Small and medium factories want to automate screwdriving, machine tending and packing at benches where people still work. They need a six-axis collaborative robot arm that two people can lift onto a pedestal, that stops on contact, and that has no cable or hose hanging outside for a sleeve to catch. If power fails it must hold its load, and someone trapped must be able to be freed without power. Customers keep their control cabinets, pedestals and grippers.

The maker builds automation equipment in small batches. No single tool may cost more than €15,000, and two fitters do all the assembly.

| Need | Target or limit |
|---|---|
| Payload | 12 kg, centred on the tool face |
| Reach | 1250 mm, shoulder axis to tool axis |
| Mass | 45 kg at most |
| Range each way | elbow 150°, other joints 300° |
| Speed | base and shoulder 150°/s, others 200°/s |
| Repeatability | ±0.05 mm |
| Contact with people | limits of ISO/TS 15066 |
| Power loss at rest | tool face drops 25 mm at most; every joint can be freed by hand |
| Supply from cabinet | 48 V DC, 500 W average, 2000 W peak; CAN bus |
| Pedestal | four M10 bolts and two 8 mm dowels on Ø185; foot and power inlet, unplugged, within Ø280 |
| Tool face | ISO 9409-1-50-4-M6 |
| Tool supply | M8 eight-pin socket: 24 V, 0.6 A, four digital lines, two analogue inputs |
| Environment | IP54, 0 to 50 °C |
| Service | any joint replaced on site in 2 hours with hand tools |
| Volume | 600 a year |
| Works cost | €9,000 |

---

**What 12 kg at 1250 mm asks**

The payload alone loads the shoulder with 12 × 9.81 × 1.25 = 147 N m. I estimate 128 N m for the arm's own weight, so 275 N m in all. If the wrist points the tool face outward, the lever grows to 1132.5 + √(117.5² + 103.5²) = 1289 mm, and the total to about 280 N m. The elbow sees about 128 N m, or 133 N m in that pose. At wrist 1 the payload asks 12 × 9.81 × 0.157 = 18 N m.

Every kilogram at the wrist therefore costs shoulder torque. That decides the layout.

**Main choices**

| Choice | Taken | Rejected, and why |
|---|---|---|
| Joint sizes | three: two large, one medium, three small | One size: large gear and motor weigh 4.8 kg, small ones 0.8 kg. Three large wrists add 12 kg at 1.13 m, or 133 N m |
| Wires | through hollow joints | An outside hose snags people |
| Coupling | keyhole flange, screws tightened through a side gap | An outside bolt flange stands proud of the skin; inside screws mean opening the joint |
| Brake | sprung pin in a slipping star plate | A power-off friction brake must pull off hundreds of newtons whenever the arm moves; a rigid star would stop the rotor dead |
| Long links | round tubes with bonded ends | Long castings need large patterns and cores |

The links are 580 and 552.5 mm, and the wrist adds 117.5 mm: 1250 mm. The forearm runs 123.5 mm beside the upper arm, which leaves 22 mm between the Ø116 tube and the forearm's Ø87 flares. Folded fully, it would run into the shoulder, so the controller stops the elbow at 166°.

**Torque, joint by joint**

Strain wave gears give a high ratio in a short hollow unit, and their crossed roller bearing takes the tilting load alone.

| | Large | Medium | Small |
|---|---|---|---|
| Needed, holding | about 280 N m | about 133 N m | 18 N m from payload |
| Gear, mean / repeated peak | 281 / 459 N m | 140 / 204 N m | 51 / 70 N m |
| Ratio | 121 | 101 | 101 |
| Motor | 3.3 N m | 1.9 N m | 0.7 N m |
| Motor torque for the gear's mean, before losses | 2.3 N m | 1.4 N m | 0.5 N m |

At 178°/s the large rotor turns at 178 × 121 / 6 = 3590 rpm.

An optical disc on each rotor serves the motor control. An absolute magnetic ring on the output shaft reads the joint itself. Its 19 bits resolve 2π / 2¹⁹ × 1250 = 0.015 mm at full reach. All discs share one line pitch and all rings one pole pitch, so one type of each read head fits every joint.

**Holding the load without power**

A solenoid holds a Ø6 pin clear. When power goes, a spring drops the pin 3 mm between six points on a plate. The plate is pinched between bronze washers on the rotor. In the large joint 610 N at a friction of 0.2 gives 2 × 0.2 × 610 × 0.0181 = 4.42 N m, or about 535 N m at the joint. That holds the arm but slips if the pin catches at speed. It is above the gear's repeated peak of 459 N m, so such stops must stay rare.

Six points let the rotor turn 60° at most: 0.5° at a large joint, 0.6° at the others. Added over shoulder, elbow and wrist 1 at full reach, the tool face drops about 20 mm before the pins catch it, and further if the clutches slip. With the cap off, a knob on the plunger lifts the pin by hand.

**Couplings that a fitter can reach**

Ten hexagon screws stand in each port. The flange passes over their heads, twists 12° and is tightened with an open-ended spanner. The gap leaves 7, 4.5 or 4.85 mm beside the gear's screw heads, for spanners 6, 4 and 4 mm thick. The uneven screw pattern fits one way round, and a shoulder screw sets the angle. A rubber band closes the gap; at a joint, a sliding ring helps it.

If the large brake slips, friction must carry 535 N m. At a coefficient of 0.15 on Ø126 each M6 needs 5.7 kN, a third of its proof load at class 10.9 (20.1 mm² × 830 MPa = 16.7 kN). The small coupling at the elbow bends most for its size: at the gear's peak 4 × 204 / (10 × 0.07) = 1.2 kN on the worst M3, against 4.2 kN proof load.

**Tubes sized for stiffness**

The upper tube is Ø116 with 4 mm walls, the forearm Ø80 with 3 mm. Where their ends are bored for the flanges, bending stress at rest is only about 8 and 12 MPa. Strength would allow less, but an upper tube of the forearm's section would bend four times as far.

**Wires that turn with the joints**

Two power wires and a CAN pair run from board to board. One grommet turns them with the output shaft and another holds them at the drive board. They twist only between the two, over 158 mm in a large joint and 110 mm in a small one. The supply peaks at 2000 / 48 = 42 A, so the first sections have 4 mm² wires on bolted terminals. Each drive board sits under its joint's cap with all sockets on top.

**Pieces at 600 arms a year**

Pressure-die-cast housings would need dies beyond the tool limit, and milling them from solid wastes most of the block. Sand casting suits 600 to 1800 housings a year; it asks for draft, cores and machined seats.

| Pieces | Material | Process |
|---|---|---|
| Base, housings, elbow | aluminium A356, T6 | sand-cast, machined, painted |
| Tubes and their flanges | aluminium 6061-T6 | turned; keyholes milled |
| Output and bearing flanges, carriers, tool end | aluminium 6061-T6 | turned, drilled, milled |
| Rotor and output shafts | steel C45 | turned, hardened under the seal, ground |
| Brake plates | steel C45 | laser-cut, hardened |
| Friction washers | phosphor bronze | laser-cut, tumbled |
| Caps | PC-ABS V0 | injection-moulded |
| Sliding rings | acetal | injection-moulded |
| Bands, grommets | NBR | compression-moulded |

Gears, motors, bearings, seals, encoders, solenoids and connectors are bought.

**Building and repairing it**

1. Bond the stator into the housing, then fit rear flange, rotor, front flange and gear.
2. Add output flange and shaft, then the brake plate and its clutch. Choose the shim with a torque wrench.
3. Fit the optical disc, then carrier, optical head, magnetic ring and its reader, brake pin and drive board.
4. Bond the tubes in a fixture that aligns their flanges.
5. Couple the modules from the base upward, feeding the wires through each.
6. Connect the boards, close the caps and calibrate.

For service, one band, ten screws and the locating screw free each coupling, after the wires are disconnected under the cap.

**Check against the brief**

| Target | Verdict |
|---|---|
| Payload | To be tested: about 280 of 281 N m at the shoulder and 133 of 140 N m at the elbow in the worst pose. The arm's own share must first be worked out from weighed pieces; if it grows, that joint needs a larger gear |
| Reach | Met: 1250 mm |
| Mass | Met: 40 kg |
| Range | Met at elbow (166°), base and wrist (360° each way). Missed at the shoulder: its joint turns 360°, but near straight down the elbow hits the pedestal, as it reaches to 197 − 123.5 − 43.5 = 30 mm from the base axis. Before patterns are ordered, the buyer must say whether the shoulder may stop short of the pedestal; if not, the shoulder must stand further out and take the elbow with it, as the forearm has only 22 mm to the upper tube, and the base bearing must be checked for the longer lever |
| Speed | To be tested at full load; set to 178°/s at base and shoulder, 267°/s at the elbow, 237°/s at the wrist |
| Repeatability | To be tested |
| Contact limits | To be tested, but full speed must fail: 3.1 rad/s × 1.25 m = 3.9 m/s at the tool face. Unless a scanner shows nobody in reach, the controller keeps to a slower speed and stops at a slight push. Both are to be set before release by measuring contact forces, also on a hand in the 22 mm beside the upper tube |
| Power loss | Drop not shown to stay within 25 mm: it is about 20 mm by geometry, but the clutch slips as it catches the falling arm. Without gear friction the shoulder alone adds up to 280 / (535 − 280) = 1.1 times its free turn, or 12 mm. That slip must be worked out for each joint, and the brake plates need more points to shorten the fall; then to be tested. Quick release missed: each joint can be freed by hand, but only after its cap is unscrewed, which is slow if someone is trapped. Each cap needs a flush, sealed pull for the knob that works without tools; someone must hold up the arm meanwhile, as a freed joint sinks. Still to be worked out is how the pull grips a knob that lies 8.5, 16 or 40.5 mm under the cap's top when the pin is down, yet lets the pin drop its 3 mm, as the spring ends at only 0.8 N |
| Supply | 48 V and CAN met, with a 50 A inlet for 42 A; power drawn to be tested |
| Pedestal | Met: Ø218 foot, Ø246 over the capped inlet, four Ø11 and two Ø8 holes on Ø185 |
| Tool face | Met: four M6 on Ø50, Ø63 spigot, Ø31.5 recess, 6 mm pin hole |
| Tool supply | Met: 0.8 A and all six signals |
| IP54, 0 to 50 °C | To be tested |
| Joint change in 2 hours | To be tested |
| Volume | Processes chosen for 600 a year. Not shown that two fitters can build them: at some 1700 hours a year each, they have 2 × 1700 / 600 = 5.7 hours an arm, so every step must be timed on a first arm |
| €9,000, and €15,000 a tool | Not costed; served by repeated modules, sand patterns and shared read heads. Prices for gears, motors and the large cap's mould are needed before release |

These weak spots remain:

- The shoulder has almost no spare torque. The payload falls to 11 kg with its centre 100 mm beyond the tool face, and to 10 kg at 200 mm.
- No axis has a hard stop, so the wires rely on the controller's limits. What guards them if it fails, or if a freed joint is turned too far by hand, is still to be settled.
- Collisions are judged from motor current, as torque sensors would add cost to six joints. If the measured contact forces are too high even at slow speed, the sensors must go in.
- Brake wear lowers the slip torque. With 0.2 mm gone I estimate 178 N m at the elbow, still above its load. At every start the controller therefore pushes each joint against its dropped pin with more than its worst load, and refuses to run if the clutch slips.

Release waits for the speed and the push that are to be set by measuring contact forces, for the pulls in the caps, for brake plates that limit the drop, for the missing prices, and for the buyer's word on the shoulder or a shoulder that clears the pedestal; the model that follows has neither the pulls, nor those brake plates, nor that shoulder.

design.py (build123d, millimetres) builds the pieces and their assembly, and ends with product, the parts list, where each made piece names the folder of its shop programs. Its other words: bodies: what moves as one, the first standing still; joins: how the copies of a body hold; cables: drawn only; order: each copy with the way it comes from, and how far; show: about six seconds of the product at work; stands: false if it is held, hung or bolted down; mounted: what a wall, door or bench holds; yearly: how many are made in a year; spec: the ratings, loads, sizes and flows of such a product; tools: tool points with their payload; tolerances: datums, sizes and fits that matter, by piece. Part 1 of 3:

FILE: design.py
"""Six-axis collaborative arm for 12 kg at 1250 mm: six joint modules in three sizes, two tubes and an elbow."""

from dataclasses import dataclass
from functools import cache
from math import cos, pi, radians, sin, sqrt, tan

from build123d import *


# ---------------------------------------------------------------- the arm
SHOULDER_HEIGHT = 163
UPPER_ARM, FOREARM = 580, 552.5
ELBOW_OFFSET = 123.5  # the forearm runs this far beside the upper arm
TOOL_REACH = 103.5  # from the J5 axis to the tool face
POSE = (0, -53, -54, -17, -88, 20)  # J1 to J6, from upright

# ---------------------------------------------------------------- fits and screws
SLIP, PILOT, PORT_PLAY = 0.04, 0.03, 0.06  # play on diameter: between turned pieces, a bearing flange or carrier on its pilot, in a port
CLOSE, GEAR_PLAY = 0.02, 0.09  # play on diameter: what centres a gear or an encoder, and round the gear in its housing
BOND, TUBE_BOND = 0.06, 0.15  # play on diameter: a bonded seat, a spigot bonded in its tube
TIGHT, PRESS = 0.01, 0.04  # interference on diameter: a bearing on its shaft, a sleeve in its seat
CORD, GLAND_W, GLAND_DEPTH = 1.5, 2.1, 1.2  # every O-ring, and its groove
CIRCLIP = {20: (19, 1.2), 25: (23.9, 1.2), 30: (28.6, 1.5)}  # DIN 471: diameter of the groove, thickness
LEAD_IN = 0.5
PITCH = {2.5: 0.45, 3: 0.5, 4: 0.7, 5: 0.8, 6: 1, 8: 1.25}
TAP_DRILL = {2.5: 2.05, 3: 2.5, 4: 3.3, 5: 4.2, 6: 5}
CLEARANCE = {2.5: 2.9, 3: 3.4, 4: 4.5, 5: 5.5, 6: 6.6}
CAP_HEAD = {2.5: 4.5, 3: 5.5, 4: 7, 5: 8.5}  # ISO 4762
BOARD_HOLE = {2.5: 2.7, 3: 3.2, 4: 4.3}
COUNTERBORE = {3: 6, 4: 7.5, 5: 9}
KEY = {2.5: 2, 3: 2.5, 4: 3, 5: 4}
HEX_HEAD = {3: (5.5, 2), 4: (7, 2.8), 6: (10, 4)}  # ISO 4017: across flats, height
WASHER = {3: (7, 0.5), 4: (9, 0.8), 6: (12, 1.6)}  # ISO 10644, captive on a hexagon screw: diameter, thickness
SUNK_HEAD, SUNK = 2.24, 0.1  # ISO 10642: head diameter over thread diameter, and how far it lies under its face

# ---------------------------------------------------------------- common to all modules
RIM_SLANT = 15
GASKET_T, GASKET_GAP = 3, 2  # closed-cell foam, free and squeezed
BAND_STRETCH, BAND_SQUEEZE = 1, 0.15  # on its diameter, and as a share of its width
RING_PLAY, LIP_LAP = 0.4, 1  # the sliding ring's lip reaches under the band and onto the gear
LIP_ROOM, LIP_ROOM_L = 0.6, 2.5  # the nose is counterbored for that lip: play on diameter, greatest depth
CAP_WALL, RIBBED_WALL, CAP_DRAFT, GROOVE_DEPTH = 2.5, 3.3, 2, 1.5
# ten screws, in a pattern that takes its flange one way round only; the locating screw stands at 0
COUPLING_ANGLES = sorted(side * (36 + 26 * k) % 360 for side in (1, -1) for k in range(5))
TWIST = 12  # from a keyhole's eye to its seat
LOCATING_M, LOCATING_THREAD, SHOULDER_D, SHOULDER_L = 3, 4, 4, 6  # a shoulder screw, in a reamed hole of the flange
LOCATING_FLOAT = 0.4  # to each side along the axis, in the slot of the skirt
SPOT_D, SPOT_DEPTH = 6.5, 0.5
RIB, POCKET_CORNER, CHANNEL_W = 4, 2.5, 16  # ribs and wire channel in the side port
BEARING_W, WAVE_GAP, SEAL_W = 7, 1.5, 4  # motor bearings and seal
SHAFT_BEARING_W, INNER_SEAL_W = 5, 3  # on the output shaft
SHAFT_BEARING_FLOAT = 0.2  # that bearing is pressed in flush with the deck, this far over the carrier's lip
DIAPHRAGM_T, SPIGOT_W, SPIGOT_GAP = 0.6, 1.5, 0.5  # of the flexspline; the front flange's spigot is a narrow ring at its fixed edge
CAM_WEB, CAM_M, CAM_SCREWS = 3.5, 3, 4  # wave generator on the rotor shaft
HUB_T, HUB_M, HUB_SCREWS = 2.5, 2.5, 4  # output shaft on the output flange
REAR_ANGLES, REAR_SPIGOT, REAR_BOSS = (30, 150, 210, 330), 3.5, 1.5
FRICTION_T, FLAT_DEPTH = 1, 0.8  # friction washers, and the two flats of the rotor shaft that drive them
SHIM_T, SHIM_D = 0.5, {20: 28, 25: 35, 30: 42}  # DIN 988, under the circlip: chosen from 0.2 to 0.8 to set the slip clutch
STAR_T, STAR_POINTS, STAR_ROOT_W, STAR_TIP_W, STAR_DROP = 2, 6, 9, 4, 12  # the brake plate lies this far under the deck
PIN_D, PIN_L, PIN_STROKE = 6, 10, 3
SLEEVE_D, SLEEVE_L, SLEEVE_RIM_D, SLEEVE_RIM_T = 9, 15, 11, 1
SPRING_D, SPRING_WIRE, SPRING_COILS, SPRING_FITTED, SPRING_FREE = 4, 0.3, 8, 5, 12
SOLENOID_D, SOLENOID_H, SOLENOID_EARS, EAR_T = 18, 16, 25, 1.5
PLUNGER_D, PLUNGER_L, ROD_M, ROD_GRIP = 8, 7, 3, 4
STEM_D, KNOB_D, KNOB_H, KNOB_Z, KNOB_HOLE = 2.5, 6, 5, 24, 7  # hand release, through the board
CARRIER_T, CARRIER_ANGLES, CARRIER_SINK, BOARD_T, BOARD_POST = 6, (72, 195, 315), 2, 1.6, 18
DISC_T, DISC_HUB_L, DISC_GAP, RING_HUB_L, RING_L, HUB_WALL, SET_SCREW = 1, 4, 1.5, 5, 4, 3.5, (2.5, 4)  # code disc and ring
SENSOR_M, SENSOR_L, SENSOR_W, SENSOR_SCREW = 2.5, 6, 7, 7  # read heads: screws, width, from the middle to a screw
HEAD_ANGLE, READER_ANGLE, READER_REACH, READER_GAP, PIP_D, PIP_L = 150, 200, 8.5, 0.5, 3, 3
BLOCK_L, BLOCK_W, BLOCK_SCREWS, BLOCK_SINK, PAD_T, PAD_GAP = 40, 12, 26, 6, 1.5, 1  # heat block; its pad, free and squeezed
GROMMET_CUP, GROMMET_FLOOR, GROMMET_RIM, GROMMET_SQUEEZE, GROMMET_SLIT = 4, 3, 1, 0.6, 0.5
GRIP_H, GRIP_RIM, GRIP_FLATS, GRIP_PINCH, BARB, BARB_L = 4.5, 2, 1.5, 0.2, 1, 2.5  # board grommet; its holes are this much under the wires
TIE_W, TIE_T, TIE_HEAD, TIE_BITE, TIE_ANGLE = 2.5, 1, 4, 0.4, 45  # the cable tie that draws it shut
SIGNAL_D, LEAD_D, PLUG_PITCH, PLUG_H = 1.2, 2, 1.25, 7  # wires and their ends
LEAD_BEND, LEAD_Z, PHASE_Z, LEAD_ENTRY = 6.5, 8, 6, 2.2  # heights of the leads and the phase wires over the deck, and of a lead over the board
OPTICAL_WAY, MAGNETIC_WAY, WAY_W, WAY_DEPTH, SOCKET_BACK = 158, 205, 5, 4, 11  # notches in the board's rim, and the sockets behind them
CLIP_HOLE, CLIP_STEM, CLIP_RUN = 3, 3.5, 20  # a lead that crosses more of the deck than this has a push-in clip
PEG_D, PEG_SHIFT = 3, 10.05  # locating pegs of the Mega-Fit and Mini-Fit motor sockets
NOTCH_CORNER, LEAD_NOTCH_W = 4.5, 23  # wire ways past the rear flange and the carrier


@dataclass(unsafe_hash=True)
class Size:
    """One size of joint module. Its axis is z, with the output toward -z; the side port points along +x from the origin."""

    name: str
    # skin
    barrel_d: float
    neck_d: float  # side port, nose and rings
    nose: float  # to the housing's output end
    out: float  # to the edge of the next link
    port: float  # to the edge of the side port
    top: float  # to the top of the cap
    rim: float  # to the middle of the slanted rim
    bead: tuple  # along the rim: how far it stands out, width
    blend: float  # between barrel and port
    arch: float  # to the crown of the arched step
    cap_round: float
    grooves: tuple  # in the cap: pitch, width, number to each side
    ring_w: float
    lip_t: float  # of that ring
    # coupling
    skirt: float
    coupling_circle: float
    coupling_screw: tuple
    eye_d: float
    pocket_rings: tuple  # inner and outer radius of each ring of pockets in the port
    # gear unit
    gear: int
    ratio: int
    torque: tuple  # N m that the gear bears as a mean, and as a repeated peak
    gear_d: float
    pilot: tuple  # round the circular spline: depth of the output flange's recess, height of its lip
    spline: tuple  # circular spline: diameter, width
    cross: tuple  # crossed roller bearing: bore, width
    flex: tuple  # flexspline: diameter, thickness of its rim
    gear_circle: float
    gear_screw: tuple
    gear_head: str  # low enough to leave the spanner its room
    output_circle: float
    output_screw: tuple
    o_ring: float
    # motor
    stator_d: float
    magnet: tuple  # bore, outside
    stack: float
    end_turns: float
    shaft_d: float
    shaft_bore: float
    bearing: str
    front_t: float
    rear_t: float
    tube: tuple  # output shaft: diameter, wall
    shaft_bearing: tuple  # name, outside diameter
    inner_seal_d: float
    # brake, encoders and board
    cavity_d: float
    star: tuple  # brake plate: height over the rear flange, diameter across its valleys
    disc_spring: tuple  # of the slip clutch: outside, bore, thickness, free height, number nested, deflection
    disc_d: float
    code_ring_d: float
    code_marks: tuple  # lines of the disc, poles of the ring: all sizes have the pitch that their read heads are made for
    skirt_d: float
    carrier_screw: int  # length
    post_circle: float
    post_angles: tuple
    post_m: float
    cap_post: float
    block_y: float  # of the heat block under the MOSFETs; the small drive needs none
    wire_d: float  # of the power wires at the port
    shaft_wire_d: float  # and in the output shaft
    grip_d: float  # neck of the board grommet
    terminal: tuple  # pitch, height of the wire over the board, distance from the board's notch, and of the other terminal from the axis
    motor_socket: tuple  # middle of its pins
    phase_pitch: float  # in that socket
    phase_way: tuple  # the phase wires rise at this x, to this height over the board
    hall_way: tuple  # angle at which the Hall cable rises, and the way that its socket faces

    def __post_init__(self):
        # levels along the axis, from the output to the cap
        self.z_face = -self.out - self.skirt
        self.z_spline = -self.out - self.pilot[0]
        self.z_inner = self.z_spline + self.spline[1]
        self.z_flex = self.z_inner + self.cross[1] + 1
        self.z_gear = self.z_flex + self.flex[1]
        self.z_shoulder = self.z_gear + self.front_t
        self.z_shaft = self.z_spline + 4 + CAM_WEB
        self.z_front_bearing = self.z_gear + 0.5
        self.z_stack = self.z_front_bearing + BEARING_W + 1.5 + self.end_turns
        self.z_step = self.z_stack + self.stack
        self.z_rear_bearing = self.z_step + self.end_turns + 1.5
        self.z_rear_seat = self.z_rear_bearing + REAR_SPIGOT
        self.z_rear = self.z_rear_seat + self.rear_t
        self.z_star = self.z_rear + REAR_BOSS + self.star[0]
        _, bore, t, free, nested, deflection = self.disc_spring
        self.z_brake = self.z_star - FRICTION_T - (free + (nested - 1) * t - deflection)
        self.z_flats = self.z_star - FRICTION_T - 0.5
        self.z_clip = self.z_star + STAR_T + FRICTION_T + SHIM_T
        self.z_carrier = self.z_star + STAR_DROP
        self.z_shaft_end = self.z_carrier - DISC_GAP - DISC_T
        self.z_deck = self.z_carrier + CARRIER_T
        self.z_shaft_bearing = self.z_deck - SHAFT_BEARING_W
        self.z_tube_end = self.z_deck + RING_HUB_L + RING_L + 1
        self.z_board = self.z_deck + BOARD_POST
        self.z_cap_boss = self.z_board + BOARD_T + self.cap_post
        # diameters and radii that follow from the others
        self.spanner_gap = self.z_inner + self.out  # holds the heads of the gear's screws over those of the coupling
        self.flex_rim_d, self.gear_spigot = self.spline[0] + 1, self.flex[1] - DIAPHRAGM_T - SPIGOT_GAP  # the front flange's spigot in the flexspline's rim
        self.bearing_d = self.shaft_d + 12
        self.relief = min(self.bearing_d + 7, self.flex[0] - 3), self.flex_rim_d - 2 * SPIGOT_W  # in the front flange, behind the diaphragm
        self.seal_d = self.shaft_d + 7
        self.brake_d = int(bore)
        self.flats = self.brake_d - 2 * FLAT_DEPTH
        self.clip_groove, self.clip_t = CIRCLIP[self.brake_d]
        self.cam_circle = (self.shaft_d + self.shaft_bore) / 2
        self.tube_d, self.tube_bore = self.tube[0] - TIGHT, self.tube[0] - 2 * self.tube[1]
        self.hub_d, self.hub_circle, self.hub_sleeve = self.tube[0] + 18, self.tube[0] + 10, self.tube[0] + 3
        self.step_d = self.stator_d - 4
        self.deck_d = self.cavity_d - 3  # rear flange, carrier and board
        self.chamber_d = self.disc_d + 2
        self.pin_r = self.chamber_d / 2 + 1.5 + SLEEVE_D / 2
        self.star_d = 2 * self.pin_r + 2
        self.guard_d = self.star_d + 2
        self.carrier_circle = self.skirt_d + 6
        self.head_r = (self.chamber_d - SENSOR_W) / 2 - 0.2
        self.reader_r = self.code_ring_d / 2 + READER_GAP + READER_REACH
        self.lead_r = self.stator_d / 2 - 4  # the motor's leads rise here, on the -y side
        self.wire_r = self.cavity_d / 2 - 2 - self.wire_d / 2  # the harness rises here, on the +x side
        self.notch_r = self.wire_r - self.wire_d - 1.5
        self.band_w = self.out - self.nose - self.ring_w
        self.band_free = round(self.band_w / (1 - BAND_SQUEEZE), 1)
        self.lip_d, self.lip_l = self.gear_d + RING_PLAY + 2 * self.lip_t, self.spanner_gap + LIP_LAP - self.ring_w
        self.sink = WASHER[self.coupling_screw[0]][1]  # of a flange's keyhole face: the washers end flush with the port's edge
        self.z_locating = -(self.skirt + self.sink) / 2  # from that edge
        self.coupling_grip = self.coupling_screw[1] - self.skirt
        self.phase_d = self.wire_d - 0.4
        self.rear_screw = (self.post_m, {3: 12, 4: 16}[self.post_m])


LARGE = Size(
    "Large", barrel_d=152, neck_d=150.6, nose=83, out=101, port=96, top=102, rim=67, bead=(2.5, 9), blend=7, arch=64,
    cap_round=6, grooves=(9.6, 4.5, 7), ring_w=9, lip_t=1.2,
    skirt=11, coupling_circle=126, coupling_screw=(6, 25), eye_d=13, pocket_rings=((24, 38), (42, 55)),
    gear=32, ratio=121, torque=(281, 459), gear_d=142, pilot=(2, 0), spline=(110, 14), cross=(88, 24.5), flex=(81, 3),
    gear_circle=132, gear_screw=(5, 45), gear_head="ISO4762", output_circle=100, output_screw=(5, 25), o_ring=116,
    stator_d=115, magnet=(48, 72), stack=32, end_turns=9, shaft_d=35, shaft_bore=21, bearing="6807", front_t=6, rear_t=7.5,
    tube=(17, 1.5), shaft_bearing=("6803", 26), inner_seal_d=23,
    cavity_d=142, star=(5, 42), disc_spring=(46.5, 30.5, 0.6, 1.5, 4, 0.65), disc_d=48, code_ring_d=36, code_marks=(1680, 72),
    skirt_d=88, carrier_screw=30, post_circle=130, post_angles=(45, 135, 225, 315), post_m=4, cap_post=40,
    block_y=-39, wire_d=3.4, shaft_wire_d=3.4, grip_d=12, terminal=(14, 7, 20, 40),
    motor_socket=(7.75, -54.2), phase_pitch=5.7, phase_way=(-31.5, 7.5), hall_way=(295, 270))
MEDIUM = Size(
    "Medium", barrel_d=118, neck_d=116, nose=59, out=71.5, port=70, top=82, rim=48, bead=(2, 7), blend=6, arch=26,
    cap_round=5, grooves=(6.1, 3, 8), ring_w=6.5, lip_t=1,
    skirt=10, coupling_circle=98, coupling_screw=(4, 18), eye_d=9.6, pocket_rings=((22, 43),),
    gear=25, ratio=101, torque=(140, 204), gear_d=110, pilot=(1.5, 0), spline=(85, 10), cross=(68, 20.5), flex=(63, 2.5),
    gear_circle=102, gear_screw=(4, 40), gear_head="ISO4762", output_circle=77, output_screw=(4, 20), o_ring=88,
    stator_d=85, magnet=(40, 54), stack=22, end_turns=7, shaft_d=30, shaft_bore=18, bearing="6806", front_t=5, rear_t=5.5,
    tube=(15, 1.5), shaft_bearing=("6802", 24), inner_seal_d=21,
    cavity_d=109, star=(4, 35), disc_spring=(39.6, 25.5, 0.5, 1.3, 3, 0.55), disc_d=42, code_ring_d=30, code_marks=(1440, 60),
    skirt_d=68, carrier_screw=30, post_circle=96, post_angles=(45, 135, 225, 315), post_m=4, cap_post=16,
    block_y=-27, wire_d=2.6, shaft_wire_d=2, grip_d=9, terminal=(5, 4.5, 12, 26),
    motor_socket=(5.75, -40.7), phase_pitch=4.2, phase_way=(-27, 5.5), hall_way=(297, 270))
SMALL = Size(
    "Small", barrel_d=88.5, neck_d=87, nose=50, out=62.5, port=55, top=64, rim=40, bead=(1.8, 6), blend=6, arch=25,
    cap_round=5, grooves=(), ring_w=6, lip_t=1,
    skirt=7, coupling_circle=70, coupling_screw=(3, 14), eye_d=7.5, pocket_rings=((20, 30.5),),
    gear=17, ratio=101, torque=(51, 70), gear_d=80, pilot=(0, 1.5), spline=(60, 6.5), cross=(47, 17), flex=(43, 2),
    gear_circle=74, gear_screw=(3, 30), gear_head="ISO7380", output_circle=54, output_screw=(3, 16), o_ring=63,
    stator_d=60, magnet=(30, 38), stack=14, end_turns=5, shaft_d=25, shaft_bore=14, bearing="6805", front_t=4, rear_t=5,
    tube=(12, 1.5), shaft_bearing=("6801", 21), inner_seal_d=16,
    cavity_d=80, star=(3, 29), disc_spring=(34.6, 20.4, 0.4, 1.1, 2, 0.45), disc_d=36, code_ring_d=24, code_marks=(1200, 48),
    skirt_d=62, carrier_screw=25, post_circle=69, post_angles=(60, 180, 300), post_m=3, cap_post=8,
    block_y=None, wire_d=2, shaft_wire_d=2, grip_d=9, terminal=(5, 3.5, 11, 24),
    motor_socket=(4.5, -31.3), phase_pitch=3.96, phase_way=(-16, 4), hall_way=(333, 0))
SIZES = (LARGE, MEDIUM, SMALL)
GEAR_SCREWS, OUTPUT_SCREWS = 12, 16  # in the outer and the inner ring of every gear unit

# Cap grooves, by their number toward the port: those that stop short of the plain field (half its width there),
# and those that only run between two screws (half their length).
GROOVE_FIELD = {"Large": {2: 54, 1: 48, 0: 41, -1: 29}, "Medium": {2: 48, 1: 44, 0: 38, -1: 31, -2: 20}}
GROOVE_SHORT = {"Large": ((4, 5), 36), "Medium": ((5, 6), 27)}

# ---------------------------------------------------------------- base
BASE_D, BASE_T, BASE_CIRCLE = 218, 20, 185
BASE_H = SHOULDER_HEIGHT - LARGE.out
BASE_BOLT, BASE_SPOT, BASE_UNDER_HEAD, BASE_DOWEL, DOWEL_MOUTH = 11, 18, 17, 8, 1
BASE_DRAFT, BASE_FILLET = 1.2, 4
BOSS_W, BOSS_H, BOSS_END, BOSS_ROUND, BOSS_BLEND = 40, 46, 107, 4, 3
BASE_ROOM_D, BASE_ROOM_H, BASE_THROAT_D = 134, 31.5, 108
COVER_D, COVER_T, COVER_RECESS, COVER_CIRCLE = 164, 2, 4.5, 154
COVER_ANGLES = [22.5 + 45 * k for k in range(8)]
COVER_O_RING, INLET_O_RING = 140, 26
INLET_Z, INLET_D, INLET_FLANGE, INLET_FLANGE_T, INLET_SCREWS, INLET_DEPTH = 26.5, 22, 33, 2, 26, 20
INLET_NOSE_D, INLET_NOSE_L, INLET_CAP_D, INLET_CAP_L, INLET_CAP_FLUTES = 24, 14, 34, 10, 12

# ---------------------------------------------------------------- tubes and elbow
UPPER_D, FORE_D = 116, 80
UPPER_BORE, FORE_BORE = 108, 74
TUBE_SEAT, TUBE_LAP = 1, 30  # each end is bored this much wider for the flange's spigot
SHOULDER_COLLAR, SHOULDER_FLARE, FLARE_R = 14, 36, 22  # from the port's edge
ELBOW_COLLAR = 14
FORE_COLLAR, FORE_FLARE, FORE_FLARE_R = 8, 15, 9
ELBOW_RISE = 66  # from the J3 axis to the edge of the forearm's port
ELBOW_THROAT_R, ELBOW_FULLNESS, ELBOW_WALL = 5, 2.35, 5
ELBOW_DEPTH = ELBOW_OFFSET - MEDIUM.out
UPPER_SPAN = UPPER_ARM - LARGE.port - MEDIUM.port
FORE_SPAN = FOREARM - ELBOW_RISE - SMALL.port
UPPER_TUBE_L = UPPER_SPAN - SHOULDER_FLARE - ELBOW_COLLAR
FORE_TUBE_L = FORE_SPAN - 2 * FORE_FLARE

# ---------------------------------------------------------------- tool end: ISO 9409-1-50-4-M6
TOOL_L = TOOL_REACH - SMALL.out
TOOL_BODY_L, TOOL_STEP_D, TOOL_SPIGOT_D, TOOL_SPIGOT_L = 26, 75, 63, 6.5
TOOL_RECESS_D, TOOL_RECESS_L, TOOL_CIRCLE, TOOL_M, TOOL_THREAD_L, TOOL_DOWEL, TOOL_DOWEL_L = 31.5, 8, 50, 6, 6, 6, 6
TOOL_RING_T, TOOL_RING_BORE, TOOL_RELIEF = 5.5, 54, 2.5  # the floor under the ring is relieved for the coupling screws' tips
TOOL_RING_ANGLES = sorted(side * (23 + 26 * k) % 360 for side in (1, -1) for k in range(6))  # between the coupling screws
TOOL_ROOM_D, TOOL_LEDGE, TOOL_WELL_D, TOOL_FLOOR = 60, 26, 44, 29
TOOL_BOARD_D, TOOL_BOARD_CIRCLE, TOOL_BOARD_SCREWS = 58, 51, 3
SOCKET_Z = 17.5
SOCKET_M, SOCKET_PITCH, SOCKET_THREAD_L, SOCKET_COLLAR_D, SOCKET_SEAT = 8, 0.5, 6, 12, 42.5
SOCKET_CAP_D, SOCKET_CAP_L, SOCKET_REACH = 15, 10, 57

# ---------------------------------------------------------------- helpers
UP = (Align.CENTER, Align.CENTER, Align.MIN)
DOWN = (Align.CENTER, Align.CENTER, Align.MAX)
FLIP = Rot(180, 0, 0)


def polar(r, angle):
    return r * cos(radians(angle)), r * sin(radians(angle))


def on_circle(d, angles, z=0):
    """Places on a bolt circle; angles is a list, or a number of even steps."""
    angles = [360 * k / angles for k in range(angles)] if isinstance(angles, int) else angles
    return [Pos(*polar(d / 2, a), z) for a in angles]


def half_section(*corners):
    """The sketch of a turned shape. A corner is (diameter, z), or (diameter, z, chamfer)."""
    spots = [Vector(c[0] / 2, c[1]) for c in corners]
    points = []
    for k, (corner, p) in enumerate(zip(corners, spots)):
        sides = (spots[k - 1], spots[(k + 1) % len(spots)])
        points += [p + (q - p).normalized() * corner[2] for q in sides] if len(corner) > 2 else [p]
    with BuildSketch(Plane.XZ) as sketch:
        with BuildLine():
            Polyline(*points, close=True)
        make_face()
    return sketch.sketch


def tap_depths(m, grip):
    """Depth of the thread and of the drilled hole, for a screw that goes in by grip."""
    return grip + 2 * PITCH[m], grip + 4 * PITCH[m]


def tapped(places, m, grip):
    """Cuts blind tapped holes, each along -z of its place."""
    thread, drilled = tap_depths(m, grip)
    with Locations(*places):
        Cylinder(m / 2, thread, align=DOWN, mode=Mode.SUBTRACT)
        Cylinder(TAP_DRILL[m] / 2, drilled, align=DOWN, mode=Mode.SUBTRACT)


def drilled(places, d, depth):
    """Cuts plain holes, each along -z of its place."""
    with Locations(*places):
        Cylinder(d / 2, depth, align=DOWN, mode=Mode.SUBTRACT)


def countersunk(places, m, depth):
    """Cuts holes for ISO 10642 screws."""
    mouth = SUNK_HEAD * m + 2 * SUNK
    drilled(places, CLEARANCE[m], depth)
    with Locations(*places):
        Cone(m / 2, mouth / 2, (mouth - m) / 2, align=DOWN, mode=Mode.SUBTRACT)


def gland(at, bore):
    """Cuts the groove of an O-ring into the face that lies on z = 0 of its place."""
    inside, outside = bore + CORD - GLAND_W, bore + CORD + GLAND_W
    revolve(at * half_section((inside, 0), (outside, 0), (outside, -GLAND_DEPTH), (inside, -GLAND_DEPTH)), Plane(at).location.z_axis, mode=Mode.SUBTRACT)


def radial(r, z, angle=0):
    """A place on a round face, with its z pointing outward."""
    return Rot(0, 0, angle) * Pos(r, 0, z) * Rot(0, 90, 0)


def port_place(j):
    """The side port's frame: origin in the middle of its edge, z outward, x toward the locating screw."""
    return Location(Plane((j.port, 0, 0), x_dir=(0, 0, 1), z_dir=(1, 0, 0)))


def rim_plane(j, above=0):
    return Plane((0, 0, j.rim), x_dir=(cos(radians(RIM_SLANT)), 0, sin(radians(RIM_SLANT))),
                 z_dir=(-sin(radians(RIM_SLANT)), 0, cos(radians(RIM_SLANT)))).offset(above)


def locating_place(j):
    return radial(j.neck_d / 2 - SPOT_DEPTH, j.z_locating)


def cut_locating_slot(j, at):
    """The locating screw sets only the angle: its slot lets the flange go down on the port's floor."""
    with BuildSketch(Plane(at * locating_place(j))) as slot:
        SlotCenterToCenter(2 * LOCATING_FLOAT, SHOULDER_D)
    extrude(slot.sketch, -SHOULDER_L, mode=Mode.SUBTRACT)
    drilled([at * locating_place(j) * Pos(0, 0, SPOT_D)], SPOT_D, SPOT_D)


def cut_port(j, at):
    """Machines a port: the seat for a keyhole flange, ten tapped holes, and the slot of the locating screw."""
    seat = half_section((0, 0), (j.gear_d + 2 * LEAD_IN, 0), (j.gear_d, -LEAD_IN), (j.gear_d, -j.skirt), (0, -j.skirt))
    revolve(at * seat, Plane(at).location.z_axis, mode=Mode.SUBTRACT)
    tapped([at * p for p in on_circle(j.coupling_circle, COUPLING_ANGLES, -j.skirt)], j.coupling_screw[0], j.coupling_grip)
    cut_locating_slot(j, at)


def cut_keyholes(j):
    """Ten keyholes through a flange that lies under z = 0, and the reamed and tapped hole for the locating screw in its rim."""
    with BuildSketch() as keyholes:
        for angle in COUPLING_ANGLES:
            SlotArc(Edge.make_circle(j.coupling_circle / 2, start_angle=angle, end_angle=angle + TWIST), CLEARANCE[j.coupling_screw[0]])
        with Locations(*on_circle(j.coupling_circle, [a + TWIST for a in COUPLING_ANGLES])):
            Circle(j.eye_d / 2)
    extrude(keyholes.sketch, -j.skirt, mode=Mode.SUBTRACT)
    shoulder, tip = locating_depths(j)
    drilled([radial(j.gear_d / 2, j.z_locating)], SHOULDER_D, shoulder)
    tapped([radial(j.gear_d / 2, j.z_locating)], LOCATING_M, tip)


def locating_depths(j):
    """In a flange: of the reamed hole for the locating screw's shoulder, and of its tip."""
    shoulder = SHOULDER_L + SPOT_DEPTH - (j.neck_d - j.gear_d) / 2
    return shoulder + 0.5, shoulder + LOCATING_THREAD


# ---------------------------------------------------------------- housings and caps
@cache
def housing_blank(j):
    """The outside of a housing, with its three ends left long."""
    big, spare = j.barrel_d / 2, 12
    with BuildPart() as blank:
        with Locations((0, 0, -j.nose - spare)):
            Cylinder(big, j.nose + j.top + 2 * spare, align=UP, rotation=(0, 0, 180))
        with BuildSketch(Plane.YZ):
            Circle(j.neck_d / 2)
        extrude(amount=j.port + spare)
        fillet([e for e in blank.edges() if e.geom_type not in (GeomType.LINE, GeomType.CIRCLE)], j.blend)
        # the barrel steps down to the nose along an arch
        with BuildPart(mode=Mode.SUBTRACT):
            with BuildSketch(Plane.YZ):
                with BuildLine():
                    ThreePointArc((-big - 1, -j.arch + 1), (0, -j.nose + 2), (big + 1, -j.arch + 1))
                    Polyline((big + 1, -j.arch + 1), (big + 1, -j.nose - 2 * spare), (-big - 1, -j.nose - 2 * spare), (-big - 1, -j.arch + 1))
                make_face()
            extrude(amount=big + 1, both=True)
            Cylinder(j.neck_d / 2, 4 * j.nose, rotation=(0, 0, 180), mode=Mode.SUBTRACT)
            with BuildSketch(Plane.YZ):
                Circle(j.neck_d / 2 + j.blend + 0.3)
            extrude(amount=j.port, mode=Mode.SUBTRACT)
        # bead along the slanted rim
        proud, wide = j.bead
        for above, swell in ((4, 0.1), (0, 0.75), (-0.3 * wide, 1), (-0.65 * wide, 0.7), (-wide, -0.2)):
            with BuildSketch(rim_plane(j).shift_origin((0, 0, j.rim)).moved(Pos(0, 0, above))):
                Ellipse((big + swell * proud) / cos(radians(RIM_SLANT)), big + swell * proud, rotation=180)
        loft()
    return blank.part


def housing_bore(j):
    """Room for the sliding ring's lip, seats for gear, stator and rear flange, and the cast room behind them, as (diameter, z)."""
    gear, stator, pad = j.gear_d + GEAR_PLAY, j.stator_d + BOND, j.cavity_d - 2
    mouth, floor = j.lip_d + LIP_ROOM, min(j.lip_l, LIP_ROOM_L) - j.nose
    return [(mouth, -j.nose), (mouth, floor), (gear, floor, LEAD_IN), (gear, j.z_shoulder), (stator, j.z_shoulder, LEAD_IN),
            (stator, j.z_step), (j.step_d, j.z_step), (j.step_d, j.z_rear_seat, LEAD_IN), (pad, j.z_rear_seat),
            (pad, j.z_rear_seat + 2), (j.cavity_d, j.z_rear_seat + 3), (j.cavity_d, j.top)]


@cache
def port_pockets(j):
    """The cored pockets between the port's ribs, and the channel that leads the wires from its middle into the rear room."""
    face, outer = Plane(port_place(j)), j.pocket_rings[-1][1]
    with BuildPart() as pockets:
        with BuildSketch(face) as web:
            for inside, outside in j.pocket_rings[::-1]:
                Circle(outside)
                Circle(inside, mode=Mode.SUBTRACT)
            for angle in range(0, 180, 30):
                Rectangle(2 * j.port, RIB, rotation=angle, mode=Mode.SUBTRACT)
            with BuildSketch(mode=Mode.SUBTRACT):
                Polygon((0, 0), polar(j.port, -31), polar(j.port, 31), align=None)
            fillet(web.vertices(), POCKET_CORNER)
        extrude(amount=-j.port)
        Cylinder(j.barrel_d / 2 - 0.25, 2 * j.top, rotation=(0, 0, 180), mode=Mode.SUBTRACT)
        with BuildSketch(face):
            Circle(j.hub_d / 2 + 1)
            with Locations((outer / 2, 0)):
                RectangleRounded(outer, CHANNEL_W, NOTCH_CORNER)
        extrude(amount=j.stator_d / 2 + 5 - j.port)
    return pockets.part


def housing(j):
    with BuildPart() as part:
        add(housing_blank(j))
        split(bisect_by=Plane.XY.offset(-j.nose), keep=Keep.TOP)
        split(bisect_by=Plane.YZ.offset(j.port), keep=Keep.BOTTOM)
        split(bisect_by=rim_plane(j), keep=Keep.BOTTOM)
        revolve(Rot(0, 0, 180) * half_section((0, -j.nose), *housing_bore(j), (0, j.top)), Axis.Z, mode=Mode.SUBTRACT)
        add(port_pockets(j), mode=Mode.SUBTRACT)
        cut_port(j, port_place(j))
        tapped([p * FLIP for p in on_circle(j.gear_circle, GEAR_SCREWS, j.z_shoulder)], j.gear_screw[0], gear_grip(j))
        tapped(on_circle(rear_circle(j), REAR_ANGLES, j.z_rear_seat), j.rear_screw[0], j.rear_screw[1] - j.rear_t)
    return part.part


def gear_grip(j):
    return j.z_inner + j.gear_screw[1] - j.z_shoulder


def rear_circle(j):
    return (j.stator_d + j.cavity_d) / 2 - 2


def cap_radius(j, z):
    """The cap's drafted side meets the barrel at the rim's lowest point."""
    return j.barrel_d / 2 - 0.3 - (z - cap_foot(j)) * tan(radians(CAP_DRAFT))


def cap_foot(j):
    return j.rim - j.barrel_d / 2 * tan(radians(RIM_SLANT))


def cap_seat(j):
    """Height of the seat for the heads of the cap's screws: countersunk in a ribbed cap, sunk socket heads in a plain one."""
    return j.top - (GROOVE_DEPTH if j.grooves else 3.4)


@cache
def cap_room(j):
    """The inside of a cap, less its screw bosses; it runs on past the rim."""
    low, ceiling = cap_foot(j) - 5, j.top - (RIBBED_WALL if j.grooves else CAP_WALL)
    with BuildPart() as room:
        with Locations((0, 0, low)):
            Cone(cap_radius(j, low) - CAP_WALL, cap_radius(j, ceiling) - CAP_WALL, ceiling - low, align=UP)
        fillet(room.edges().sort_by(Axis.Z)[-1], j.cap_round - CAP_WALL)
        with BuildSketch(Plane.XY.offset(j.z_cap_boss)):
            for angle in j.post_angles:
                with Locations(Rot(0, 0, angle) * Pos(j.post_circle / 2 + 6, 0)):
                    SlotCenterToCenter(12, j.post_m + 7)
        extrude(amount=j.top - j.z_cap_boss, taper=-8, mode=Mode.SUBTRACT)
    return room.part


def cap_blank(j, drop=0, spare=0):
    """The outside of a cap, run on past the rim. With drop, and a little spare on its side, it is the floor of the grooves."""
    low, top = cap_foot(j) - 2, j.top - drop
    with BuildPart() as blank:
        with Locations((0, 0, low)):
            Cone(cap_radius(j, low) + spare, cap_radius(j, top) + spare, top - low, align=UP)
        fillet(blank.edges().sort_by(Axis.Z)[-1], j.cap_round)
    return blank.part


def cap(j):
    with BuildPart() as part:
        add(cap_blank(j))
        if j.grooves:
            pitch, width, count = j.grooves
            (short, reach), field = GROOVE_SHORT[j.name], GROOVE_FIELD[j.name]
            # the grooves follow the rounded edge, and run out at its foot
            with BuildPart(mode=Mode.SUBTRACT):
                with BuildSketch(Plane.XY.offset(j.top - j.cap_round - GROOVE_DEPTH)):
                    for k in range(-count, count + 1):
                        spans = [(field[k], j.top), (-j.top, -field[k])] if k in field else [(-reach, reach)] if abs(k) in short else [(-j.top, j.top)]
                        for start, end in spans:
                            with Locations((k * pitch, (start + end) / 2)):
                                SlotOverall(end - start, width - 1, rotation=90)
                extrude(amount=j.cap_round + GROOVE_DEPTH + 0.5, taper=-4)
                add(cap_blank(j, GROOVE_DEPTH, 0.2), mode=Mode.SUBTRACT)
        # the screws lie in round recesses in a ribbed cap, and in notches of the edge in a plain one
        with BuildSketch(Plane.XY.offset(cap_seat(j))):
            for angle in j.post_angles:
                with Locations(Rot(0, 0, angle) * Pos(j.post_circle / 2 + (0 if j.grooves else 5), 0)):
                    if j.grooves:
                        Circle(SUNK_HEAD * j.post_m / 2 + 0.6)
                    else:
                        SlotCenterToCenter(10, CAP_HEAD[j.post_m] + 1.2)
        extrude(amount=j.top - cap_seat(j) + 0.5, taper=-5, mode=Mode.SUBTRACT)
        add(cap_room(j), mode=Mode.SUBTRACT)
        split(bisect_by=rim_plane(j, GASKET_GAP), keep=Keep.TOP)
        holes, depth = on_circle(j.post_circle, j.post_angles, cap_seat(j)), cap_seat(j) - j.z_cap_boss
        if j.grooves:
            countersunk(holes, j.post_m, depth)
        else:
            drilled(holes, CLEARANCE[j.post_m], depth)
    return part.part


def gasket(j):
    """Stuck on the housing's rim; the cap's edge sinks into it."""
    with BuildPart() as part:
        with BuildSketch():
            for d, mode in ((j.barrel_d, Mode.ADD), (j.cavity_d, Mode.SUBTRACT)):
                Ellipse(d / 2 / cos(radians(RIM_SLANT)), d / 2, mode=mode)
        extrude(amount=GASKET_T)
    return part.part


def sliding_ring(j):
    """Closes the spanner gap: the band presses it onto the next link's edge. With the band off, it slides back over the gear
    and into the nose, by 7.5, 5.5 or 6.5: room for a spanner that is 6, 4 or 4 thick."""
    w, top, bore, taper = j.ring_w, j.ring_w + j.lip_l, j.gear_d + RING_PLAY, 2 * j.ring_w * tan(radians(0.75))
    with BuildPart() as part:
        revolve(half_section((bore + 2 * taper, 0), (j.neck_d, 0), (j.neck_d - taper, w), (j.lip_d + taper, w), (j.lip_d, top), (bore, top)), Axis.Z)
    return part.part


def band(j):
    """A band of soft rubber (40 Shore A), as moulded. Fitted, it is stretched flush with the neck and squeezed between its neighbours."""
    bore, rebate, outside = (d - BAND_STRETCH for d in (j.gear_d, j.lip_d + 0.4, j.neck_d))
    depth = j.lip_l + (j.band_free - j.band_w) / 2  # of the rebate for the sliding ring's lip
    with BuildPart() as part:
        revolve(half_section((rebate, 0), (outside, 0), (outside, j.band_free), (bore, j.band_free), (bore, depth), (rebate, depth)), Axis.Z)
    return part.part


def tube_band(j):
    """Closes the spanner gap of a tube flange, as moulded. Its web sits on the flange's neck, clear of the screws' heads,
    and carries a solid rim that is squeezed between the collar and the port's edge."""
    bore, rim, outside = (d - BAND_STRETCH for d in (j.spline[0], j.gear_d - 1.5, j.neck_d))
    web = j.band_free - (j.band_w - HEX_HEAD[j.coupling_screw[0]][1] - 1)
    with BuildPart() as part:
        revolve(half_section((rim, 0), (outside, 0), (outside, j.band_free), (bore, j.band_free), (bore, web), (rim, web, 0.5)), Axis.Z)
    return part.part


# ---------------------------------------------------------------- base
@cache
def base_blank(stock=0):
    """The outside of the base, with stock on its floor, rim, edge and connector face."""
    neck = LARGE.neck_d / 2 + (BASE_H - BASE_T) * tan(radians(BASE_DRAFT))
    lean = 0.3 * stock / (BASE_T + stock)  # of the pattern's rim
    with BuildPart() as blank:
        with Locations((0, 0, -stock)):
            Cylinder(BASE_D, BASE_T + stock, align=UP, rotation=(0, 0, 180))
        with Locations((0, 0, BASE_T)):
            Cone(neck, LARGE.neck_d / 2 - stock * tan(radians(BASE_DRAFT)), BASE_H - BASE_T + stock, align=UP, rotation=(0, 0, 180))
        fillet(blank.edges().filter_by(GeomType.CIRCLE).filter_by(lambda e: abs(e.radius - neck) < 0.01), BASE_FILLET)
        with BuildPart() as boss:
            with BuildSketch(Plane.XY.offset(BASE_T - 1)):
                with Locations((BOSS_END + stock, 0)):
                    Rectangle(BOSS_W + stock, BOSS_W + 1, align=(Align.MAX, Align.CENTER))
            extrude(amount=BOSS_H - BASE_T + 1, taper=BASE_DRAFT)
            fillet(boss.edges().group_by(Axis.Z)[-1].filter_by(Axis.X), BOSS_ROUND)
        # the boss blends into the neck and the flange, and the blend runs out at the rim
        fillet(blank.edges(Select.NEW), BOSS_BLEND)
        rim = BASE_D + 2.6 * stock
        revolve(Rot(0, 0, 180) * half_section((0, -stock), (rim, -stock), (rim - 4 * lean * BASE_H, 2 * BASE_H), (0, 2 * BASE_H)), Axis.Z, mode=Mode.INTERSECT)
    return blank.part


def inlet_place():
    return radial(BOSS_END - 1, INLET_Z)


def inlet_screws():
    return [inlet_place() * Pos(x * INLET_SCREWS / 2, y * INLET_SCREWS / 2) for x in (-1, 1) for y in (-1, 1)]


def make_base():
    with BuildPart() as part:
        add(base_blank())
        split(bisect_by=Plane(inlet_place()), keep=Keep.BOTTOM)
        revolve(half_section((0, 0), (COVER_D + 1, 0), (COVER_D + 1, COVER_RECESS), (BASE_ROOM_D, COVER_RECESS), (BASE_ROOM_D, BASE_ROOM_H, 6),
                             (BASE_THROAT_D, BASE_ROOM_H), (BASE_THROAT_D, BASE_H), (0, BASE_H)), Axis.Z, mode=Mode.SUBTRACT)
        cut_port(LARGE, Pos(0, 0, BASE_H))
        bolts = on_circle(BASE_CIRCLE, range(45, 360, 90), BASE_T)
        drilled(bolts, BASE_BOLT, BASE_T)
        drilled(bolts, BASE_SPOT, BASE_T - BASE_UNDER_HEAD)
        dowels = on_circle(BASE_CIRCLE, (90, 270), BASE_T)
        drilled(dowels, BASE_DOWEL, BASE_T)
        with Locations(*dowels):
            Cone(BASE_DOWEL / 2, BASE_DOWEL / 2 + DOWEL_MOUTH, DOWEL_MOUTH, align=DOWN, mode=Mode.SUBTRACT)
        tapped([p * FLIP for p in on_circle(COVER_CIRCLE, COVER_ANGLES, COVER_RECESS)], 3, 8 - COVER_T)
        drilled([inlet_place()], INLET_D + 0.5, BOSS_END - BASE_THROAT_D / 2 + 2)
        tapped(inlet_screws(), 3, 8 - INLET_FLANGE_T)
        gland(Pos(0, 0, COVER_RECESS) * FLIP, COVER_O_RING)
        gland(inlet_place(), INLET_O_RING)
    return part.part


def make_base_cover():
    with BuildPart() as part:
        Cylinder(COVER_D / 2, COVER_T, align=UP)
        drilled(on_circle(COVER_CIRCLE, COVER_ANGLES, COVER_T), CLEARANCE[3], COVER_T)
    return part.part


# ---------------------------------------------------------------- elbow: its large port is the XY plane, the forearm leaves toward -x
def elbow_port():
    return Location(Plane((-ELBOW_RISE, 0, -ELBOW_DEPTH), x_dir=(0, 0, -1), z_dir=(-1, 0, 0)))


@cache
def elbow_body(wall=0, spare=0):
    """The bend, lofted through sections that fan out from its throat. With wall it is the room inside; spare lengthens both ends."""
    big, small = MEDIUM.neck_d / 2, SMALL.neck_d / 2
    centre = Vector(-big - ELBOW_THROAT_R, 0, small + ELBOW_THROAT_R - ELBOW_DEPTH)
    with BuildPart() as body:
        for angle in range(0, 91, 15):
            c, s = polar(1, angle)
            back = ((c / (2 * big + ELBOW_THROAT_R)) ** ELBOW_FULLNESS + (s / (2 * small + ELBOW_THROAT_R)) ** ELBOW_FULLNESS) ** (-1 / ELBOW_FULLNESS)
            with BuildSketch(Plane(centre + Vector(c, 0, -s) * (back + ELBOW_THROAT_R) / 2, x_dir=(-c, 0, s), z_dir=(s, 0, c))):
                Circle((back - ELBOW_THROAT_R) / 2 - wall)
        loft()
        if not wall:
            for end, way, length in ((-1, (0, 0, 1), -centre.Z), (0, (-1, 0, 0), ELBOW_RISE + centre.X)):
                extrude(body.faces().filter_by(GeomType.PLANE).sort_by(Axis.Z)[end], length + spare, dir=way)
    return body.part


def throat_d(j):
    return j.coupling_circle - 2 * j.coupling_screw[0] - 5


@cache
def elbow_room():
    """The cored passage: a ring of metal stays behind each port for its tapped holes."""
    with BuildPart() as room:
        add(elbow_body(ELBOW_WALL))
        for j, at in ((MEDIUM, Location()), (SMALL, elbow_port())):
            split(bisect_by=Plane(at).offset(-j.coupling_screw[1] - 5), keep=Keep.BOTTOM)
        for j, at in ((MEDIUM, Location()), (SMALL, elbow_port())):
            with Locations(at):
                Cylinder(throat_d(j) / 2, j.coupling_screw[1] + 12, align=DOWN)
    return room.part


def make_elbow():
    with BuildPart() as part:
        add(elbow_body())
        add(elbow_room(), mode=Mode.SUBTRACT)
        cut_port(MEDIUM, Location())
        cut_port(SMALL, elbow_port())
    return part.part


# ---------------------------------------------------------------- tubes
def arm_tube(d, bore, length):
    seat = bore + TUBE_SEAT
    with BuildPart() as part:
        revolve(half_section((d, 0), (d, length), (seat, length, LEAD_IN), (seat, length - TUBE_LAP - 1), (bore, length - TUBE_LAP - 1),
                             (bore, TUBE_LAP + 1), (seat, TUBE_LAP + 1), (seat, 0, LEAD_IN)), Axis.Z)
    return part.part


def make_upper_tube():
    return arm_tube(UPPER_D, UPPER_BORE, UPPER_TUBE_L)


def make_forearm_tube():
    return arm_tube(FORE_D, FORE_BORE, FORE_TUBE_L)


def tube_flange(j, tube_d, tube_bore, end, collar=0, flare_r=0):
    """Keyhole flange, neck for the spanner, collar, and a spigot that is bonded into the tube. z = 0 is the port's edge."""
    pilot, neck, gap = j.gear_d - PORT_PLAY, j.spline[0], j.band_w
    spigot = tube_bore + TUBE_SEAT - TUBE_BOND
    bore, wide = min(neck - 12, tube_bore - 8), tube_bore - 8
    inside = [(wide, end + TUBE_LAP, LEAD_IN), (wide, end + (wide - bore) / 2), (bore, end)] if wide > bore else [(wide, end + TUBE_LAP, LEAD_IN)]
    with BuildPart() as part:
        revolve(half_section((bore, -j.skirt, LEAD_IN), (pilot, -j.skirt, LEAD_IN), (pilot, -j.sink), (neck, -j.sink), (neck, gap),
                             (j.neck_d, gap), (j.neck_d, end), (spigot, end), (spigot, end + TUBE_LAP, LEAD_IN), *inside), Axis.Z)
        if flare_r:
            rise = sqrt(flare_r ** 2 - (flare_r - (j.neck_d - tube_d) / 2) ** 2)
            with BuildSketch(Plane.XZ):
                with BuildLine():
                    RadiusArc((j.neck_d / 2, max(collar, end - rise)), (tube_d / 2, end), flare_r)
                    Polyline((tube_d / 2, end), (j.neck_d / 2, end), (j.neck_d / 2, max(collar, end - rise)))
                make_face()
            revolve(axis=Axis.Z, mode=Mode.SUBTRACT)
        cut_keyholes(j)
    return part.part


def make_shoulder_flange():
    return tube_flange(LARGE, UPPER_D, UPPER_BORE, SHOULDER_FLARE, SHOULDER_COLLAR, FLARE_R)


def make_elbow_flange():
    return tube_flange(MEDIUM, UPPER_D, UPPER_BORE, ELBOW_COLLAR)


def make_forearm_flange():
    return tube_flange(SMALL, FORE_D, FORE_BORE, FORE_FLARE, FORE_COLLAR, FORE_FLARE_R)


# ---------------------------------------------------------------- tool end: z = 0 is its edge at J6
def socket_place():
    return radial(SOCKET_SEAT, -SOCKET_Z, 180)


def make_tool_flange():
    j, floor = SMALL, SMALL.skirt + TOOL_RING_T
    with BuildPart() as part:
        revolve(half_section(
            (0, -TOOL_FLOOR), (TOOL_WELL_D, -TOOL_FLOOR), (TOOL_WELL_D, -TOOL_LEDGE), (TOOL_ROOM_D, -TOOL_LEDGE), (TOOL_ROOM_D, -floor, LEAD_IN),
            (j.gear_d, -floor), (j.gear_d, 0, LEAD_IN), (j.neck_d, 0, 0.3), (j.neck_d, -TOOL_BODY_L, LEAD_IN), (TOOL_STEP_D, -TOOL_BODY_L),
            (TOOL_STEP_D, TOOL_SPIGOT_L - TOOL_L, LEAD_IN), (TOOL_SPIGOT_D, TOOL_SPIGOT_L - TOOL_L), (TOOL_SPIGOT_D, -TOOL_L, 1),
            (TOOL_RECESS_D, -TOOL_L, 1), (TOOL_RECESS_D, TOOL_RECESS_L - TOOL_L), (0, TOOL_RECESS_L - TOOL_L)), Axis.Z)
        tapped([p * FLIP for p in on_circle(TOOL_CIRCLE, range(45, 360, 90), -TOOL_L)], TOOL_M, TOOL_THREAD_L - 1)
        drilled([p * FLIP for p in on_circle(TOOL_CIRCLE, [180], -TOOL_L)], TOOL_DOWEL, TOOL_DOWEL_L)
        tapped(on_circle(j.coupling_circle, TOOL_RING_ANGLES, -floor), 3, 10 - TOOL_RING_T)
        drilled(on_circle(j.coupling_circle, COUPLING_ANGLES, -floor), CLEARANCE[j.coupling_screw[0]], TOOL_RELIEF)
        tapped(on_circle(TOOL_BOARD_CIRCLE, TOOL_BOARD_SCREWS, -TOOL_LEDGE), SENSOR_M, 6 - BOARD_T)
        cut_locating_slot(j, Location())
        drilled([socket_place() * Pos(0, 0, 2)], SOCKET_COLLAR_D + 1, 2)
        drilled([socket_place()], SOCKET_M, SOCKET_THREAD_L + 2)
        drilled([socket_place()], SOCKET_M - SOCKET_PITCH, SOCKET_SEAT - TOOL_ROOM_D / 2 + 1)
    return part.part


def make_tool_ring():
    """Shuts the tool board in, and carries the ten coupling screws."""
    with BuildPart() as part:
        revolve(half_section((TOOL_RING_BORE, 0, LEAD_IN), (SMALL.gear_d - SLIP, 0, LEAD_IN), (SMALL.gear_d - SLIP, TOOL_RING_T, 0.3),
                             (TOOL_RING_BORE, TOOL_RING_T, LEAD_IN)), Axis.Z)
        drilled(on_circle(SMALL.coupling_circle, COUPLING_ANGLES, TOOL_RING_T), SMALL.coupling_screw[0], TOOL_RING_T)
        countersunk(on_circle(SMALL.coupling_circle, TOOL_RING_ANGLES, TOOL_RING_T), 3, TOOL_RING_T)
    return part.part


def make_tool_board():
    with BuildPart() as part:
        Cylinder(TOOL_BOARD_D / 2, BOARD_T, align=UP)
        drilled(on_circle(TOOL_BOARD_CIRCLE, TOOL_BOARD_SCREWS, BOARD_T), BOARD_HOLE[SENSOR_M], BOARD_T)
    return part.part

# ---------------------------------------------------------------- made pieces inside a module, drawn where they sit on its axis
def output_flange(j):
    """Centres on the circular spline. z = 0 is the next link's edge."""
    m, (recess, lip), seat = j.output_screw[0], j.pilot, j.spline[0] + SLIP
    collar = j.coupling_circle - j.eye_d - 0.4
    with BuildPart() as part:
        revolve(half_section((j.hub_sleeve, -j.skirt, LEAD_IN), (j.gear_d - PORT_PLAY, -j.skirt, LEAD_IN), (j.gear_d - PORT_PLAY, -j.sink, 0.3),
                             (collar, -j.sink), (collar, lip), (seat, lip, 0.3), (seat, -recess), (j.hub_sleeve, -recess)), Axis.Z)
        cut_keyholes(j)
        screws = [p * FLIP for p in on_circle(j.output_circle, OUTPUT_SCREWS, -j.skirt)]
        drilled(screws, CLEARANCE[m], j.skirt)
        drilled(screws, COUNTERBORE[m], m + 0.2)
        drilled(on_circle(j.hub_circle, HUB_SCREWS), HUB_M, j.skirt)
    return part.part


def front_flange(j):
    """Carries the front motor bearing and the shaft seal. Its spigot centres the gear on that bearing; the gear's screws clamp it in the housing.
    Inside the spigot its face is relieved, and stands 2.4, 1.9 or 1.4 off the flexspline's diaphragm."""
    web, hub, back = j.z_front_bearing - 1.5, j.bearing_d + 7, j.z_front_bearing + BEARING_W
    spigot, nose, rim = j.flex_rim_d - CLOSE, j.z_gear - j.gear_spigot, j.gear_d + GEAR_PLAY - PILOT
    with BuildPart() as part:
        revolve(half_section(
            (j.seal_d, web - SEAL_W, LEAD_IN), (j.seal_d + 5, web - SEAL_W, LEAD_IN), (j.seal_d + 5, nose), (spigot, nose, 0.3), (spigot, j.z_gear),
            (rim, j.z_gear, 0.3), (rim, j.z_shoulder, LEAD_IN), (hub, j.z_shoulder), (hub, back, LEAD_IN), (j.bearing_d + 2 * TIGHT, back, LEAD_IN),
            (j.bearing_d + 2 * TIGHT, j.z_front_bearing), (j.shaft_d + 5, j.z_front_bearing), (j.shaft_d + 5, web), (j.seal_d, web)), Axis.Z)
        add(ring(*j.relief, nose, j.gear_spigot), mode=Mode.SUBTRACT)
        drilled(on_circle(j.gear_circle, GEAR_SCREWS, j.z_shoulder), CLEARANCE[j.gear_screw[0]], j.front_t)
    return part.part


def wire_ways(j, wall_r=0):
    """Two notches in a rim, as (angle, radius of the floor, width): one for the harness, one for the motor's leads. The second stops at wall_r."""
    return (0, j.notch_r, CHANNEL_W), (270, max(j.lead_r - j.wire_d - 2.5, wall_r), LEAD_NOTCH_W)


def wire_notches(j, wall_r=0):
    with BuildSketch() as notches:
        for angle, start, width in wire_ways(j, wall_r):
            with Locations(Rot(0, 0, angle) * Pos(start, 0)):
                RectangleRounded(j.deck_d / 2, width, NOTCH_CORNER, align=(Align.MIN, Align.CENTER))
    return notches.sketch


def rear_flange(j):
    """Carries the rear motor bearing over a wave washer; its boss centres the carrier."""
    seat, boss, top = j.z_rear_bearing + BEARING_W + WAVE_GAP, j.guard_d - PILOT, j.z_rear + REAR_BOSS
    with BuildPart() as part:
        revolve(half_section(
            (j.bearing_d + 2 * TIGHT, j.z_rear_bearing, LEAD_IN), (j.step_d - PILOT, j.z_rear_bearing, LEAD_IN), (j.step_d - PILOT, j.z_rear_seat),
            (j.deck_d, j.z_rear_seat, LEAD_IN), (j.deck_d, j.z_rear, LEAD_IN), (boss, j.z_rear), (boss, top, 0.3), (j.shaft_d + 2, top, 0.3),
            (j.shaft_d + 2, seat), (j.bearing_d + 2 * TIGHT, seat)), Axis.Z)
        extrude(Pos(0, 0, j.z_rear_bearing) * wire_notches(j), top - j.z_rear_bearing, mode=Mode.SUBTRACT)
        drilled(on_circle(rear_circle(j), REAR_ANGLES, j.z_rear), CLEARANCE[j.rear_screw[0]], j.rear_t)
        drilled(on_circle(j.carrier_circle, CARRIER_ANGLES, j.z_rear), j.post_m, j.z_rear - j.z_rear_bearing)
    return part.part


def rotor_shaft(j):
    seat, shoulder, hub, groove = j.shaft_d + TIGHT, j.shaft_d + 3, j.magnet[0] - BOND, j.clip_groove
    front, brake, end = j.z_front_bearing + BEARING_W, j.brake_d - SLIP, j.z_shaft_end
    with BuildPart() as part:
        revolve(half_section(
            (j.shaft_bore, j.z_shaft, 0.3), (seat, j.z_shaft, LEAD_IN), (seat, front), (shoulder, front), (shoulder, j.z_stack - 1),
            (hub, j.z_stack - 1, LEAD_IN), (hub, j.z_step), (hub + 3, j.z_step), (hub + 3, j.z_step + 2), (shoulder, j.z_step + 2),
            (shoulder, j.z_rear_bearing), (seat, j.z_rear_bearing), (seat, j.z_brake, LEAD_IN), (brake, j.z_brake), (brake, j.z_clip - 0.1),
            (groove, j.z_clip - 0.1), (groove, j.z_clip + j.clip_t), (brake, j.z_clip + j.clip_t), (brake, end, LEAD_IN),
            (j.inner_seal_d, end, 0.3), (j.inner_seal_d, end - INNER_SEAL_W), (j.shaft_bore, end - INNER_SEAL_W)), Axis.Z)
        with BuildSketch(Plane.XY.offset(j.z_flats)):
            Rectangle(j.shaft_d, j.shaft_d)
            Rectangle(j.flats, j.shaft_d, mode=Mode.SUBTRACT)
        extrude(amount=end - j.z_flats, mode=Mode.SUBTRACT)
        tapped([p * FLIP for p in on_circle(j.cam_circle, CAM_SCREWS, j.z_shaft)], CAM_M, 8 - CAM_WEB)
    return part.part


def output_shaft(j):
    """Runs back through the motor, the inner seal and a ball bearing in the carrier to the absolute encoder, and carries the harness."""
    start, end = j.z_face - HUB_T + 1, j.z_tube_end
    with BuildPart() as part:
        revolve(half_section((j.tube_bore, start), (j.tube_d, start, 0.4), (j.tube_d, end, 0.4), (j.tube_bore, end, 0.4)), Axis.Z)
    return part.part


def shaft_hub(j):
    """Bedded in liquid gasket on the output flange."""
    face, sleeve, seat = j.z_face - HUB_T, j.hub_sleeve - SLIP, j.tube_d + SLIP
    with BuildPart() as part:
        revolve(half_section((j.tube_bore, face), (j.hub_d, face, 0.3), (j.hub_d, j.z_face, 0.3), (sleeve, j.z_face), (sleeve, j.z_spline, 0.3),
                             (seat, j.z_spline, 0.3), (seat, face + 1), (j.tube_bore, face + 1)), Axis.Z)
        countersunk([p * FLIP for p in on_circle(j.hub_circle, HUB_SCREWS, face)], HUB_M, HUB_T)
    return part.part


def brake_plate(j):
    """A narrow ring with tapered points, as the pin stops it dead: the large one holds 0.6 J at full speed."""
    valley, tip = j.star[1] / 2, j.star_d / 2
    with BuildPart() as part:
        with BuildSketch(Plane.XY.offset(j.z_star)) as star:
            Circle(valley)
            with PolarLocations(0, STAR_POINTS):
                Polygon((valley - 1, -STAR_ROOT_W / 2), (tip, -STAR_TIP_W / 2), (tip, STAR_TIP_W / 2), (valley - 1, STAR_ROOT_W / 2), align=None)
            Circle(tip, mode=Mode.INTERSECT)
            fillet(star.vertices().filter_by(lambda v: Vector(v.X, v.Y).length < valley + 0.1), 2)
            Circle(j.brake_d / 2 + 0.15, mode=Mode.SUBTRACT)
        extrude(amount=STAR_T)
    return part.part


def friction_washer(j):
    """Turns with the flats of the rotor shaft, so that only its face on the brake plate slips."""
    with BuildPart() as part:
        with BuildSketch():
            Circle(j.disc_d / 2 - 0.5)
            with BuildSketch(mode=Mode.SUBTRACT):
                Circle(j.brake_d / 2 + 0.1)
                Rectangle(j.flats + 0.2, j.disc_d, mode=Mode.INTERSECT)
        extrude(amount=FRICTION_T)
    return part.part


def head_place(j):
    """The optical head looks down through the deck."""
    return Rot(0, 0, HEAD_ANGLE) * Pos(j.head_r, 0, j.z_deck)


def reader_place(j):
    return Rot(0, 0, READER_ANGLE) * Pos(j.reader_r, 0, j.z_deck)


def brake_place(j):
    return Pos(0, j.pin_r, j.z_deck)


def sensor_screws(j):
    """On the feet of the optical head, the magnetic reader and the solenoid."""
    return [head_place(j) * Pos(SENSOR_SCREW, 0, EAR_T), *(reader_place(j) * Pos(0, side * SENSOR_SCREW, EAR_T) for side in (-1, 1)),
            *(brake_place(j) * Pos(side * SOLENOID_EARS / 2, 0, EAR_T) for side in (-1, 1))]
